Subject: Combination pliers for maintenance fitters

Hello,

We sell hand tools to maintenance fitters who work through factories and office blocks with one pouch on the belt. They want combination pliers that grip strip and wire, hold small pipe and cut wire, so that three tools become one. We expect to sell 100,000 a year.

Shut, the pliers must go into a pouch pocket that takes 200 mm of length, 70 mm of width and 25 mm of thickness. They should weigh no more than 300 g. They are worked with one hand, and the tips should open at least 35 mm.

The work is strip and wire from 0.5 mm thick, pipe up to 20 mm outside diameter, copper wire up to 2.5 mm and, now and then, hard steel wire up to 1.5 mm. Wire ends are trimmed short. A strong man squeezes with about 500 N, and that must not leave anything bent.

The tool is used indoors, between 5 and 40 °C, often with greasy hands, and gets wiped with an oily rag. It must be comfortable through a shift, and the hand must not slide forward onto the working end. Our fitters work on dead circuits only, so we need no insulation rating.

We are a hand-tool forge with our own machine shop and plastics moulding. Two limits: our hardening line treats each piece once, as a whole, and anything beyond that goes to a subcontractor; and the budget covers one set of forging dies. The works cost should stay under 7 euros.

Please send us a design we can tool up for.

Regards,
Purchasing, hand tools

# The design

**Where the force is needed**

Three jobs share one head, and they need different forces, so I start with the lever. A palm settles about 88 mm behind the pivot; a hand held far back sits at about 105 mm. I use the first for what the tool can do and the second for what it must survive.

Cutting needs most. Taking a wire's tensile strength times its area, 2.5 mm soft copper needs about 4.9 mm² × 250 MPa = 1.2 kN. Hard steel wire of 1.5 mm needs about 1.8 mm² × 1,500 MPa = 2.7 kN. The cutter therefore goes right against the joint, from 12.8 to 25.5 mm ahead of the pivot. At its outer end the hand gives 500 × 88 / 25.5 = 1.7 kN, enough for the copper anywhere on the edge. At 14 mm it gives 3.1 kN, so hard wire belongs close to the joint. If I swapped cutter and pipe grip, the best the cutter could reach would be about 1.7 kN, and hard wire would be lost.

The pipe grip comes next, centred 32.2 mm from the pivot, and the flat jaws take the tip at 61.3 mm. The handles bring the length to 190 mm. The pouch would allow 200 mm, but the extra lever would add steel and plastic for force the copper doesn't need.

**A joint that one die can make**

A box joint, with one half passing through a slot in the other, holds the halves from both sides. It also needs two different forgings and a hot closing operation. There is money for one set of dies, so I choose a lap joint: each half is cut to half its 11 mm thickness and lies in the other's recess. One forging then serves both halves. They differ only in the side on which the cutter is machined and in the bore.

Each disc is 24.6 mm across, in a recess of 25.5 mm. With the 0.45 mm gap all round, the R0.5 in the recess's corner rises only 0.003 mm under the disc's rim. A size error of 0.1 mm would make it rub, so the rim needs a small chamfer, not in the model yet. The wide faces steady the jaws when the user twists.

The price of a lap joint is a rivet in single shear. The worst case is a hand at 105 mm and a wire at the inner end of the edge: 500 × 105 / 12.75 + 500 = 4.6 kN. The rivet's thinnest section, a 6.52 mm tail, has 33.4 mm², so it sees 138 MPa in shear; at 34 HRC it yields at some 500 MPa. Bending from the lap's offset comes on top and is still to be worked out.

A plain rivet would squeeze the discs together as hard as it was struck, and every joint would need freeing by feel. I step it instead. A 9 mm journal carries the front half, and a shoulder stops on the rear half. The tail is pressed in and spun over behind it. The shoulder sets 0.02 mm of end play, whatever the spinning force.

For opening, the flanks of the notches beside the disc point at the pivot and stand 18 + 16 = 34 degrees apart. They meet face to face as the stop. The tips then stand 2 × 61.3 × sin 17° = 36 mm apart. Jaws 10 mm shorter, with a stop at 46 degrees and the grips some 8 mm wider apart, would open 40 mm, but the pads would then span 123 mm, which only a large hand can close from.

**The three working zones**

The cutting edges meet at the middle plane and stop the closing. The flat jaws stay 0.2 mm apart, so they never hold the edges open, and 0.5 mm strip is still gripped. Twenty-three cross grooves, 0.2 mm deep at 0.9 mm pitch, give them bite. Grooves of 0.35 mm would bite better, but two facing ones would leave room for 0.64 mm, and a 0.5 mm wire laid square across the jaws would lie loose in them.

The pipe grip is 13.4 mm long and 7 mm across its deepest notches when shut. A 20 mm pipe bears on the ends of each notch row and practically touches the middle tooth. On the joint's side that end is the narrow end of the cutting edge, so the pipe also loads the cutter. The jaws are then open about 26 degrees.

Each cutting wedge is 90 degrees with a 0.2 mm land. The edge lies 1.85 mm behind the front face, so ends are cut short. Behind it a pocket, 2.5 mm deep in each jaw, lets the offcut out at the rear. It runs out into the disc with a 4 mm radius, because a square corner there would sit at the jaw's root.

**Steel, hardened once**

Edges want about 58 HRC; the roots of jaw and neck, with corners of only 0.4 to 0.5 mm, want toughness. Hardening the whole half to 58 would put brittle steel in those corners. So the single treatment brings the 42CrMo4 to 45 HRC throughout, with a yield of about 1,300 MPa, and the edges go out for local hardening.

The shank is a full oval, about 9.6 by 10.3 mm at 32 mm from the pivot. Counted as a plain ellipse, which is smaller, it sees 500 × (105 − 32) / 92 mm³ = 400 MPa. The neck has the sharper corner. Where it leaves the disc it is 5.5 mm thick over a chord of about 12.4 mm, or 141 mm³, which gives about 345 MPa before the corner's notch effect. A stop at 46 degrees would leave a chord of only 10.7 mm there, and about 450 MPa.

At this volume the halves are drop forged, with 6 degrees of draft on the shanks. One set of dies must yield 200,000 a year, so its life and recutting have to be costed. The shanks and the facets along the jaws' backs stay as forged. The head's outline runs straight through the thickness, so it can be broached. Faces, recess, pocket and rear bevel are milled, and the joint face, bore and front bevel are ground after hardening. The steel stays bare; indoors, the oily rag looks after it.

**A handle that greasy hands can't leave**

A dipped coating is cheap, but a skin of a millimetre or two can't form a guard. Moulding plastic straight onto the pliers would put a finished forging at risk with every bad shot. I mould separate sleeves and push them on last.

The sleeve has two plastics. Polypropylene is cheap, but plain grades turn brittle near 0 °C, too close to 5 °C, so it has to be an impact-modified one. The guard's stiffness in it is to be tested. The guard stands 10.5 mm out from the palm surface behind it. Over the outer side goes a thermoplastic elastomer pad, up to 2.8 mm thick, moulded as a second shot so that it fuses to the sleeve.

Glue doesn't hold on polypropylene without pretreatment, so the sleeve locks mechanically. Its bore is 0.1 mm smaller than the shank, and two barbs on the shank catch in windows under the pad. The handle is bowed for the palm, and a sleeve can't slide straight onto a bowed bar. So the shank tapers along one arc of 300 mm radius. The sleeve swings on along it, and the mould's core leaves by the same path. A 2 mm vent lets the air out.

**Order of assembly**

The only bought items are raw stock: bar, wire and granulate.

1. Lay the front half on the rear half, press the rivet in from the front to its shoulder, and spin its tail into the rear countersink.
2. Oil the joint and work it free.
3. Grind the faces and the rivet flush, match the cutting edges, and send the pair out for edge hardening.
4. Swing the warm sleeves, pads already on them, onto the shanks until they catch.

**Check against the brief**

- Pouch: met. 190 mm long, and 57 mm wide and 20.6 mm thick over the guards, against 200, 70 and 25 mm.
- Mass: met by estimate, about 280 g against 300 g. The shanks stay as forged, so the first forgings are to be weighed.
- Tip opening: met, 36 mm against 35 mm.
- One hand: to be tested with ordinary hands. A finger between the grips opens them; shut, they stand some 23 mm apart at the palm. There the pad's crest lies 84 mm behind the pivot and 27.4 mm out, so the pads span 2 × (84 × sin 17° + 27.4 × cos 17°) = 102 mm fully open, and about 91 mm round a 20 mm pipe.
- Strip from 0.5 mm: met, with a 0.2 mm gap.
- Wire from 0.5 mm: met, along the jaws and square across them. There it can drop into two facing grooves, but with their 90-degree flanks these leave only (2 × 0.2 + 0.2) × sin 45° = 0.42 mm of room when shut, so 0.5 mm wire is held.
- Pipe to 20 mm: it fits; the hold is to be tested, since the pipe also bears on the ends of the cutting edges.
- Copper to 2.5 mm: met by calculation along the whole edge for soft wire, 1.7 kN against 1.2 kN. Hard-drawn wire needs about 2.0 kN, so it must lie within 22 mm of the pivot.
- Hard wire to 1.5 mm: to be tested, close to the joint. It depends on the subcontracted hardening; at the body's 45 HRC the edges are for soft wire only.
- Short ends: met on free wire, 1.85 mm from the head's face. On a flat panel the guards stand 4.8 mm proud of that face, so the head can't lie flat. This stays open: if the buyer needs ends trimmed there, the handles must be cranked some 5 mm to the rear, since the grips behind the guards stand 3.1 mm proud too.
- 500 N without bending: to be tested. The sections stay elastic, and with a notch factor of about 2.7 I estimate 345 × 2.7 = 930 MPa in the neck's R0.5 corner, against 1,300, and about as much at the jaw's root. With the 10.7 mm chord the neck's corner would see about 1,200 MPa, and its last tenth of a millimetre might yield at the first full squeeze.
- Comfort and slipping: guard and pad are provided; to be tested with users.
- Grease and oil: open for the pad. Many elastomers that fuse to polypropylene swell in oil, so a resistant grade must be chosen and soak-tested.
- Works cost: not costed; it must be worked out against the 7 euros before tooling. One forging for both halves, the lap joint, polypropylene and glue-free sleeves serve it; the outside hardening works against it.

design.py (build123d, millimetres) builds the pieces and their assembly, and ends with product, the parts list, where each made piece names the folder of its shop programs. Its other words: bodies: what moves as one, the first standing still; joins: how the copies of a body hold; joints: a tree, each at 0 in the pose drawn; holds_by: the pair that keeps a setting, or hand, or load; stops: copies that meet at the end of a range; order: each copy with the way it comes from, and how far; show: about six seconds of the product at work; stands: false if it is held, hung or bolted down; set: formed after fitting; yearly: how many are made in a year; spec: the ratings, loads, sizes and flows of such a product.

FILE: design.py
"""Combination pliers, 190 mm: two forged halves on a flush rivet, each with a hard grip and a soft pad."""

from functools import cache
from math import radians, sqrt, tan

from build123d import *


# Head. A half has the pivot at its origin, its jaw at -x, -y and its joint disc above z = 0.
HEAD_T = 11
HEAD_W, TIP_W = 28.5, 7
FACE, SIDE = HEAD_T / 2, HEAD_W / 2
TIP_X, KNEE_X, FACET_X = -61.3, -18.3, -6.5  # a forged facet runs along the jaw's back, from the tip to FACET_X
FACET_DEPTH = 4  # at the knee, on both faces
DISC_R, RECESS_R = 12.3, 12.75
ROOT_R = 0.5  # in the corners where jaw and neck spring from the disc, and round the recess's floor
JOINT_PLAY = 0.02  # between the discs, and all the end play that the joint has
JAW_SHOULDER, NECK_SHOULDER = 18, 16  # degrees from the y axis; the shoulders meet when fully open
OPENING = JAW_SHOULDER + NECK_SHOULDER

# Flat jaw, and the pipe grip's teeth and notches from its middle outward (along, deep)
JAW_GAP = 0.2  # a hairline, so that the cutting edges meet first
GROOVES, GROOVE_X, GROOVE_PITCH, GROOVE_DEPTH = 23, -59.5, 0.9, 0.2
PIPE_X, PIPE_L = -32.2, 13.4
PIPE_TEETH = [(0, 2.6), (1.1, 3.5), (2.2, 2.4), (3.4, 3), (4.4, 1.8), (5.6, 2)]

# Cutter: a wedge of 90 degrees close under the front face. Behind it a pocket lets the offcut go.
BEVEL_W = 1.75
LAND, HEEL_R = 0.2, 0.4
POCKET_W, POCKET_R = 2.5, 4  # in each jaw, and where it runs out into the disc
CUTTER_X = PIPE_X + PIPE_L / 2
EDGE_Z = FACE - BEVEL_W - LAND / 2

# Rivet: the front half turns on its journal and under its cone; its tail is pressed into the rear half, and upset
RIVET_HEAD_D = 11.5
BORE_D, BORE_PLAY = 9, 0.03
TAIL_D, TAIL_FIT, TAIL_HEAD_D, LEAD_IN = 6.5, 0.02, 9.5, 0.3

# Handle. It leans out of the head's axis; u runs along it and v across it, outward.
LEAN = 6.5
HANDLE = Pos(-0.4, 0.8) * Rot(0, 0, LEAN)  # set outward a little, so that the guards stay apart
COLLAR_U = 13.2
NECK_X, NECK_Y, BEND_R = 11.5, 2.7, 10  # the neck's inner side begins here, and its back bends to run beside it
NECK_ANGLE, NECK_END = LEAN + 6, 22  # under the collar both rise at this angle, and have run out at this x
FORGE_DRAFT, MOULD_DRAFT = 6, 1
# The shank tapers along one arc, so that the grip leaves its core, and goes on, by a swing about the arc's centre.
BOW_U, BOW_V, BOW_R = 50, 8, 300  # its crest and radius
# Sections: u, inner v, outer v, half thickness, fullness (0.55 an ellipse, 1 nearly square)
# The shank's v counts from its arc. It flares into the neck without a step.
FLARE = [(COLLAR_U, -6.3, 7.9, 6.7, 1), (15.5, -5.45, 7.1, 6.05, 1), (18, -4.95, 6.45, 5.55, 1), (20.5, -4.8, 6.05, 5.35, 1),
         (23, -4.75, 5.8, 5.3, 1)]
SHANK = [FLARE[-1], (32, -4.65, 4.9, 5.15, 0.9), (42, -4.5, 4.55, 5, 0.82), (53, -4.2, 4.5, 4.95, 0.78),
         (64, -3.8, 4.5, 4.9, 0.75), (76, -3.3, 4.45, 4.8, 0.75), (88, -3, 4.4, 4.7, 0.75), (100, -2.9, 4.35, 4.55, 0.75),
         (111, -2.85, 4.25, 4.3, 0.75), (122, -2.8, 4.1, 3.9, 0.7)]
COLLAR = [(COLLAR_U, -0.5, 15.7, 7.8, 1), (15.6, -1.1, 15.3, 7.8, 0.97), (18.4, -2, 15, 7.8, 0.92)]
GUARD = [COLLAR[-1], (19.2, -2.1, 15.1, 7.85, 0.91), (19.9, -2.2, 15.6, 8.05, 0.9), (20.5, -2.3, 17.2, 8.4, 0.88),
         (20.7, -2.3, 19.8, 8.9, 0.86), (20.9, -2.3, 22.7, 9.4, 0.84), (21.6, -2.4, 24.5, 10, 0.82),
         (23.2, -2.4, 25.2, 10.3, 0.8), (24.8, -2.4, 24.4, 10, 0.8), (25.4, -2.4, 22.6, 9.6, 0.8),
         (25.6, -2.4, 19.8, 9.2, 0.8), (26.1, -2.4, 17.2, 8.9, 0.8), (27.2, -2.4, 15.5, 8.7, 0.8),
         (28.6, -2.4, 14.8, 8.6, 0.8), (30, -2.4, 14.7, 8.6, 0.8)]
PALM = [GUARD[-1], (35, -1.8, 14.7, 8.6, 0.79), (42, -1.1, 14.9, 8.6, 0.78), (52, -0.1, 15.7, 8.6, 0.76),
        (63, 1.2, 17, 8.6, 0.74), (75, 2.1, 17.7, 8.6, 0.72), (87, 1.2, 16.9, 8.6, 0.72), (99, -1.5, 14.6, 8.4, 0.72),
        (111, -5.1, 10.8, 8.1, 0.72), (122, -8.2, 6.6, 7.6, 0.7)]
SEAM_V = (PALM[0][1] + PALM[0][2]) / 2  # the mould's seam over collar and guard
GRIP_END, DROOP = 8, 0.22  # the round end's length, and its slope toward the other handle
SHANK_END, BORE_END = 3.5, 4.5  # the round ends of the shank and of the grip's bore
GRIP_FIT = 0.1  # the bore is so much smaller than the shank
BARB_U, WINDOW = (72, 104), (2.6, 5.5)  # barbs on the shank's back catch in windows of the grip, under the pad
BARB = [(-1.1, 0, 5.1, 2.5, 0.9), (1.1, 0, 4.2, 2.3, 0.9)]
VENT_U, VENT_D = 116, 2  # lets the air out as the grip goes on

# Pad, a cushion of soft elastomer for the hand: its border (u, v), and the ripples on its crest
PAD_T = [1.3, 1.3, 1.3, 1.6, 2.2, 2.7, 2.8, 2.5, 1.9, 1.4]  # at the palm's sections
PAD_SIDE = 1.8  # on its faces and end
PAD_NOSE = [(33.6, 16), (35.6, 11.8), (41, 9.5)]
PAD_BORDER = [PAD_NOSE[-1], (58, 11.4), (77, 12.7), (93, 11.1), (108, 6.6), (122, 0.9), (132, -3.3)]
RIPPLES, RIPPLE_U, RIPPLE_PITCH, RIPPLE_R, RIPPLE_DEPTH = 7, 87, 4.1, 4, 0.3


def on_handle(u, v):
    return tuple((HANDLE * Pos(u, v)).position)[:2]


def arc(u):
    """The v of the shank's arc."""
    return BOW_V - BOW_R + sqrt(BOW_R**2 - (u - BOW_U) ** 2)


JAW_BACK = [(-SIDE * tan(radians(JAW_SHOULDER)), -SIDE), (KNEE_X, -SIDE), (TIP_X, -TIP_W / 2)]
RISE = (NECK_END - NECK_X) * tan(radians(NECK_ANGLE))
NECK = [(NECK_X, NECK_Y), (NECK_END, NECK_Y + RISE), (NECK_END, SIDE + RISE), (NECK_X, SIDE), (SIDE * tan(radians(NECK_SHOULDER)), SIDE)]


def section(u, inner, outer, half, full, seam=None, forged=False):
    """A full oval across the handle. It has draft from its middle plane if forged, else from the mould's seam."""
    seam = (inner + outer) / 2 if seam is None else seam
    side, top = (tan(radians(FORGE_DRAFT)), 0) if forged else (0, tan(radians(MOULD_DRAFT)))
    with BuildSketch(Plane.YZ.offset(u)) as oval:
        with BuildLine():
            for v, way in ((inner, -1), (outer, 1)):
                reach = full * (v - seam)
                for up in (1, -1):
                    Bezier((v, 0), (v - way * side * full * half, up * full * half),
                           (seam + reach, up * (half - top * abs(reach))), (seam, up * half))
        make_face()
    return oval.sketch


def dome(row, length):
    """The sections that close a handle behind its last one."""
    u, inner, outer, half, full = row
    rows = []
    for angle in range(0, 90, 14):
        size, along, _ = Vector(1, 0).rotate(Axis.Z, angle)
        v, wide = (inner + outer) / 2 - DROOP * length * along, size * (outer - inner) / 2
        rows.append((u + length * along, v - wide, v + wide, size * half, full))
    return rows


def bowed(rows, end, forged=False):
    """A bowed bar through its sections, with a round end."""
    with BuildPart() as bar:
        loft([section(*row, forged=forged) for row in rows])
        loft([section(*row, forged=forged) for row in dome(rows[-1], end)])
    return bar.part


def jaw_line():
    """The working side of a jaw from its tip to the disc: flat jaw, pipe grip, cutter."""
    y = -JAW_GAP / 2
    points = [(TIP_X, y)]
    for k in range(GROOVES):
        x = GROOVE_X + k * GROOVE_PITCH
        points += [(x - GROOVE_DEPTH, y), (x, y - GROOVE_DEPTH), (x + GROOVE_DEPTH, y)]
    points += [(PIPE_X - PIPE_L / 2, y), *((PIPE_X - along, -deep) for along, deep in PIPE_TEETH[:0:-1])]
    points += [*((PIPE_X + along, -deep) for along, deep in PIPE_TEETH), (PIPE_X + PIPE_L / 2, 0)]
    return points + [(-DISC_R, 0)]


def forged_planes():
    """The facets along a jaw's back, and the drafted end of the head where the shank begins; the metal lies behind them."""
    for way in (1, -1):
        tip, end = Vector(TIP_X, -TIP_W / 2, way * FACE), Vector(FACET_X, -SIDE, way * FACE)
        knee = Vector(KNEE_X, -SIDE, way * (FACE - FACET_DEPTH))
        yield Plane(tip, z_dir=(knee - tip).cross(end - tip) * way)
        yield Plane((*on_handle(COLLAR_U, 0), way * (FACE + 2)), z_dir=Vector(1, 0, way * tan(radians(FORGE_DRAFT))).rotate(Axis.Z, LEAN))


def on_arc(rows, less=0, start=0):
    """The shank's sections in the handle's frame, smaller by less on every side."""
    return [(start + u, arc(start + u) + inner + less, arc(start + u) + outer - less, half - less, full)
            for u, inner, outer, half, full in rows]


@cache
def forged_shank(less=0, end=SHANK_END):
    with BuildPart() as part:
        loft([section(*row, forged=True) for row in on_arc(FLARE, less)])
        add(bowed(on_arc(SHANK, less), end, forged=True))
    return HANDLE * part.part


def barbs():
    with BuildPart() as part:
        for u in BARB_U:
            loft([section(*row, forged=True) for row in on_arc(BARB, start=u)])
    return HANDLE * part.part


@cache
def head_plan():
    with BuildSketch() as plan:
        Polygon(*jaw_line(), (0, 0), *JAW_BACK, align=None)
        Polygon((0, 0), *NECK, align=None)
        Circle(DISC_R)
        fillet([v for v in plan.vertices() if abs(Vector(v).length - DISC_R) < 0.01 and abs(v.Y) > 1], ROOT_R)
        fillet(plan.vertices().sort_by_distance((-DISC_R, 0))[0], HEEL_R)
        fillet(plan.vertices().sort_by_distance((NECK_X, SIDE))[0], BEND_R)
    return plan.sketch


@cache
def shank(less=0, end=SHANK_END):
    """The head's faces and the neck's sides are cut on until they run out in the flare."""
    with BuildPart() as part:
        add(forged_shank(less, end))
        for plane in (Plane.XY, -Plane.XY):
            split(bisect_by=plane.offset(FACE), keep=Keep.BOTTOM)
        with BuildSketch():
            Rectangle(NECK_END, HEAD_W, align=Align.MIN)
            add(head_plan(), mode=Mode.SUBTRACT)
        extrude(amount=HEAD_T, both=True, mode=Mode.SUBTRACT)
    return part.part


@cache
def half(front, bore, sink, lead_in=0):
    """Jaw, joint disc and shank in one. The cutting edge lies on the disc's side if front is 1, opposite if -1."""
    floor = JOINT_PLAY / 2
    with BuildPart() as part:
        extrude(head_plan(), amount=FACE, both=True)
        for plane in forged_planes():
            split(bisect_by=plane, keep=Keep.BOTTOM)
        add(shank())
        add(barbs())
        # Recess for the other half's disc
        with BuildSketch(Plane.XZ) as recess:
            Polygon((0, -HEAD_T), (RECESS_R, -HEAD_T), (RECESS_R, floor), (0, floor), align=None)
            fillet(recess.vertices().sort_by_distance((RECESS_R, floor))[0], ROOT_R)
        revolve(axis=Axis.Z, mode=Mode.SUBTRACT)
        # Offcut pocket; its floor is the cutter's rear bevel
        with BuildSketch(Plane.XY.offset(front * (EDGE_Z - LAND / 2 - POCKET_W)), mode=Mode.PRIVATE) as pocket:
            with Locations(((CUTTER_X - RECESS_R) / 2, POCKET_R - POCKET_W)):
                SlotCenterToCenter(-RECESS_R - CUTTER_X, 2 * POCKET_R)
        extrude(pocket.sketch, amount=-front * HEAD_T, mode=Mode.SUBTRACT)
        extrude(pocket.sketch, amount=front * (POCKET_R - LAND), taper=45, mode=Mode.SUBTRACT)
        # Front bevel: it ends round at the half's own disc, or runs out into the recess
        heel = -DISC_R if front > 0 else BEVEL_W - DISC_R
        with BuildSketch(Plane((0, 0, front * (EDGE_Z + LAND / 2)), x_dir=(1, 0, 0), z_dir=(0, -1, front))):
            with Locations(((PIPE_X + heel) / 2, front * BEVEL_W)):
                RectangleRounded(heel - PIPE_X, 2 * BEVEL_W, HEEL_R)
        extrude(amount=2 * BEVEL_W, both=True, mode=Mode.SUBTRACT)
        with Locations((0, 0, FACE)):
            CounterSinkHole(bore / 2, sink / 2, counter_sink_angle=90)
        if lead_in:
            chamfer(part.edges().filter_by(GeomType.CIRCLE).sort_by_distance((0, 0, floor))[0], lead_in)
    return part.part


def make_front_half():
    return half(1, BORE_D, RIVET_HEAD_D)


def make_rear_half():
    return half(-1, TAIL_D, TAIL_HEAD_D, LEAD_IN)


def rivet_head():
    """(r, z) of the rivet from its shoulder, along its journal and the cone that seats in the front half, to its axis."""
    journal, rim = (BORE_D - BORE_PLAY) / 2, RIVET_HEAD_D / 2
    return [(journal, -JOINT_PLAY / 2), (journal, FACE - rim + journal), (rim, FACE), (0, FACE)]


def make_rivet():
    """As set and ground flush: shoulder and upset tail clamp the rear half, and leave the front half free."""
    tail, rim = (TAIL_D + TAIL_FIT) / 2, TAIL_HEAD_D / 2
    with BuildPart() as part:
        with BuildSketch(Plane.XZ) as profile:
            Polygon((0, -FACE), (rim, -FACE), (tail, rim - tail - FACE), (tail, -JOINT_PLAY / 2), *rivet_head(), align=None)
            fillet(profile.vertices().sort_by_distance((tail, 0))[0], LEAD_IN)
        revolve(axis=Axis.Z)
    return part.part


@cache
def grip_outside():
    """Collar, guard and palm as the hand feels them, hard and soft plastic together; x is u and y is v."""
    with BuildPart() as part:
        loft([section(*row, SEAM_V) for row in COLLAR])
        loft([section(*row, SEAM_V) for row in GUARD])
        add(bowed(PALM, GRIP_END))
    return part.part


@cache
def pad_room():
    """All that lies beyond the pad's border and outside the hard core under it."""
    core = [(u, inner + t, outer - t, half - PAD_SIDE, full) for (u, inner, outer, half, full), t in zip(PALM, PAD_T)]
    with BuildPart() as room:
        with BuildSketch():
            with BuildLine():
                border = Spline(PAD_BORDER)
                Spline(PAD_NOSE, tangents=[(0.2, -1), border % 0])
                Polyline(PAD_BORDER[-1], (PAD_BORDER[-1][0], HEAD_W), (PAD_NOSE[0][0], HEAD_W), PAD_NOSE[0])
            make_face()
        extrude(amount=HEAD_T, both=True)
        add(bowed(core, GRIP_END - PAD_SIDE), mode=Mode.SUBTRACT)
    return room.part


@cache
def ripples():
    """A row of rolls that dip into the pad's crest."""
    crest = Spline([(u, outer) for u, _, outer, *_ in PALM])
    points = [crest.intersect(Axis((RIPPLE_U + k * RIPPLE_PITCH, 0, 0), (0, 1, 0)))[0].center() for k in range(RIPPLES)]
    with BuildPart() as rolls:
        with Locations([p + crest.tangent_at(p).rotate(Axis.Z, 90) * (RIPPLE_R - RIPPLE_DEPTH) for p in points]):
            Cylinder(RIPPLE_R, HEAD_T)
    return rolls.part


@cache
def bore():
    return HANDLE.inverse() * shank(GRIP_FIT / 2, BORE_END)


def windows():
    with BuildPart() as part:
        with BuildSketch(*(Plane((u, arc(u), 0), x_dir=(1, 0, 0), z_dir=(0, 1, 0)) for u in BARB_U)):
            RectangleRounded(*WINDOW, ROOT_R)
        extrude(amount=HEAD_T, taper=-MOULD_DRAFT)
    return part.part


def vent():
    with BuildPart() as part:
        with BuildSketch(Plane((VENT_U, arc(VENT_U), 0), z_dir=(0, -1, 0))):
            Circle(VENT_D / 2)
        extrude(amount=HEAD_T, taper=-MOULD_DRAFT)
    return part.part


@cache
def make_grip():
    """A sleeve that is pressed onto the shank, warm. The pins that steady the mould's core leave its windows and vent."""
    with BuildPart() as part:
        add(grip_outside())
        for hollow in (pad_room(), windows(), vent(), bore()):
            add(hollow, mode=Mode.SUBTRACT)
    return part.part


@cache
def make_pad():
    """Moulded into the grip's recess, to which it fuses, and keyed into its windows."""
    with BuildPart() as part:
        add(grip_outside())
        add(pad_room() + windows(), mode=Mode.INTERSECT)
        for hollow in (ripples(), bore()):
            add(hollow, mode=Mode.SUBTRACT)
    return part.part


PIVOT = (0, 0, max(row[3] for row in GUARD))
FRONT, REAR = Location(PIVOT), Location(PIVOT, (180, 0, 0))

if __name__ == "__main__":
    assembly = Compound(children=[
        REAR * make_rear_half(),  # Rear half-1
        FRONT * make_front_half(),  # Front half-1
        FRONT * make_rivet(),  # Rivet-1
        REAR * HANDLE * make_grip(),  # Grip-1
        FRONT * HANDLE * make_grip(),  # Grip-2
        REAR * HANDLE * make_pad(),  # Pad-1
        FRONT * HANDLE * make_pad(),  # Pad-2
    ])

STEEL = "alloy steel 42CrMo4"
BODY_HRC, EDGE_HRC, RIVET_HRC = 45, 58, 34  # tough all through, and hard at the cutting edges alone


def press_on(grip, pad, side):
    """The pad is moulded where it sits; with its grip it is one sleeve, which swings on along the shank's arc."""
    x, y = on_handle(BOW_U, BOW_V - BOW_R)
    return [{"group": grip, "steps": [{"put": [grip]}, {"put": [pad], "from": [0, side, 0], "travel": 20}]},
            {"put": [f"@{grip}"], "turn": {"at": [x, side * y, 0], "axis": [0, 0, -side], "angle": 23}, "from": [1, 0, 0], "travel": 10}]


product = {
    "name": "Combination pliers 190 mm",
    "yearly": 100000,
    "pieces": {
        "Front half": {"folder": "front_half", "material": STEEL, "finish": "steel"},
        "Rear half": {"folder": "rear_half", "material": STEEL, "finish": "steel"},
        "Rivet": {"folder": "rivet", "material": "bolt steel 23MnB4", "finish": "steel", "set": True},
        "Grip": {"folder": "grip", "material": "PP", "finish": "#1f86e0 plastic"},
        "Pad": {"folder": "pad", "material": "TPE", "finish": "#33373d rubber"},
    },
    "bodies": {"rear": ["Rear half-1", "Rivet-1", "Grip-1", "Pad-1"], "front": ["Front half-1", "Grip-2", "Pad-2"]},
    "joins": [["Rivet-1", "Rear half-1", "press"], ["Rivet-1", "Rear half-1", "stake"],  # spun over, so that the journal doesn't swell
              ["Grip-1", "Rear half-1", "press"], ["Grip-1", "Rear half-1", "snap"], ["Pad-1", "Grip-1", "overmould"],
              ["Grip-2", "Front half-1", "press"], ["Grip-2", "Front half-1", "snap"], ["Pad-2", "Grip-2", "overmould"]],
    "joints": [{"name": "open", "type": "hinge", "on": "rear", "moves": "front", "at": PIVOT, "axis": [0, 0, 1],
                "range": [0, OPENING], "holds_by": "hand"}],
    # Shut, the cutting edges meet; open, the shoulders
    "stops": [{"joint": "open", "at": at, "between": ["Front half-1", "Rear half-1"]} for at in (0, OPENING)],
    # The bare halves are riveted, worked free and finished as a pair; the grips go on last.
    "order": [{"put": ["Rear half-1"]},
              {"put": ["Front half-1"], "from": [0, 0, 1], "travel": 30},
              {"put": ["Rivet-1"], "from": [0, 0, 1], "travel": 20},
              *press_on("Grip-1", "Pad-1", -1), *press_on("Grip-2", "Pad-2", 1)],
    "stands": False,  # it is worked in the hand; laid down, it rests on its guards and tips onto one end
    "show": [{"move": {"open": OPENING}, "seconds": 1.5}, {"move": {"open": 0}, "seconds": 1.5},
             {"move": {"open": 20}, "seconds": 1}, {"move": {"open": 6}, "seconds": 1.2}, {"move": {"open": 0}, "seconds": 0.4}],
    "spec": {"size": [190, 57, None], "grams": 280, "loads": [{"joint": "open", "newtons": 500}]},
}
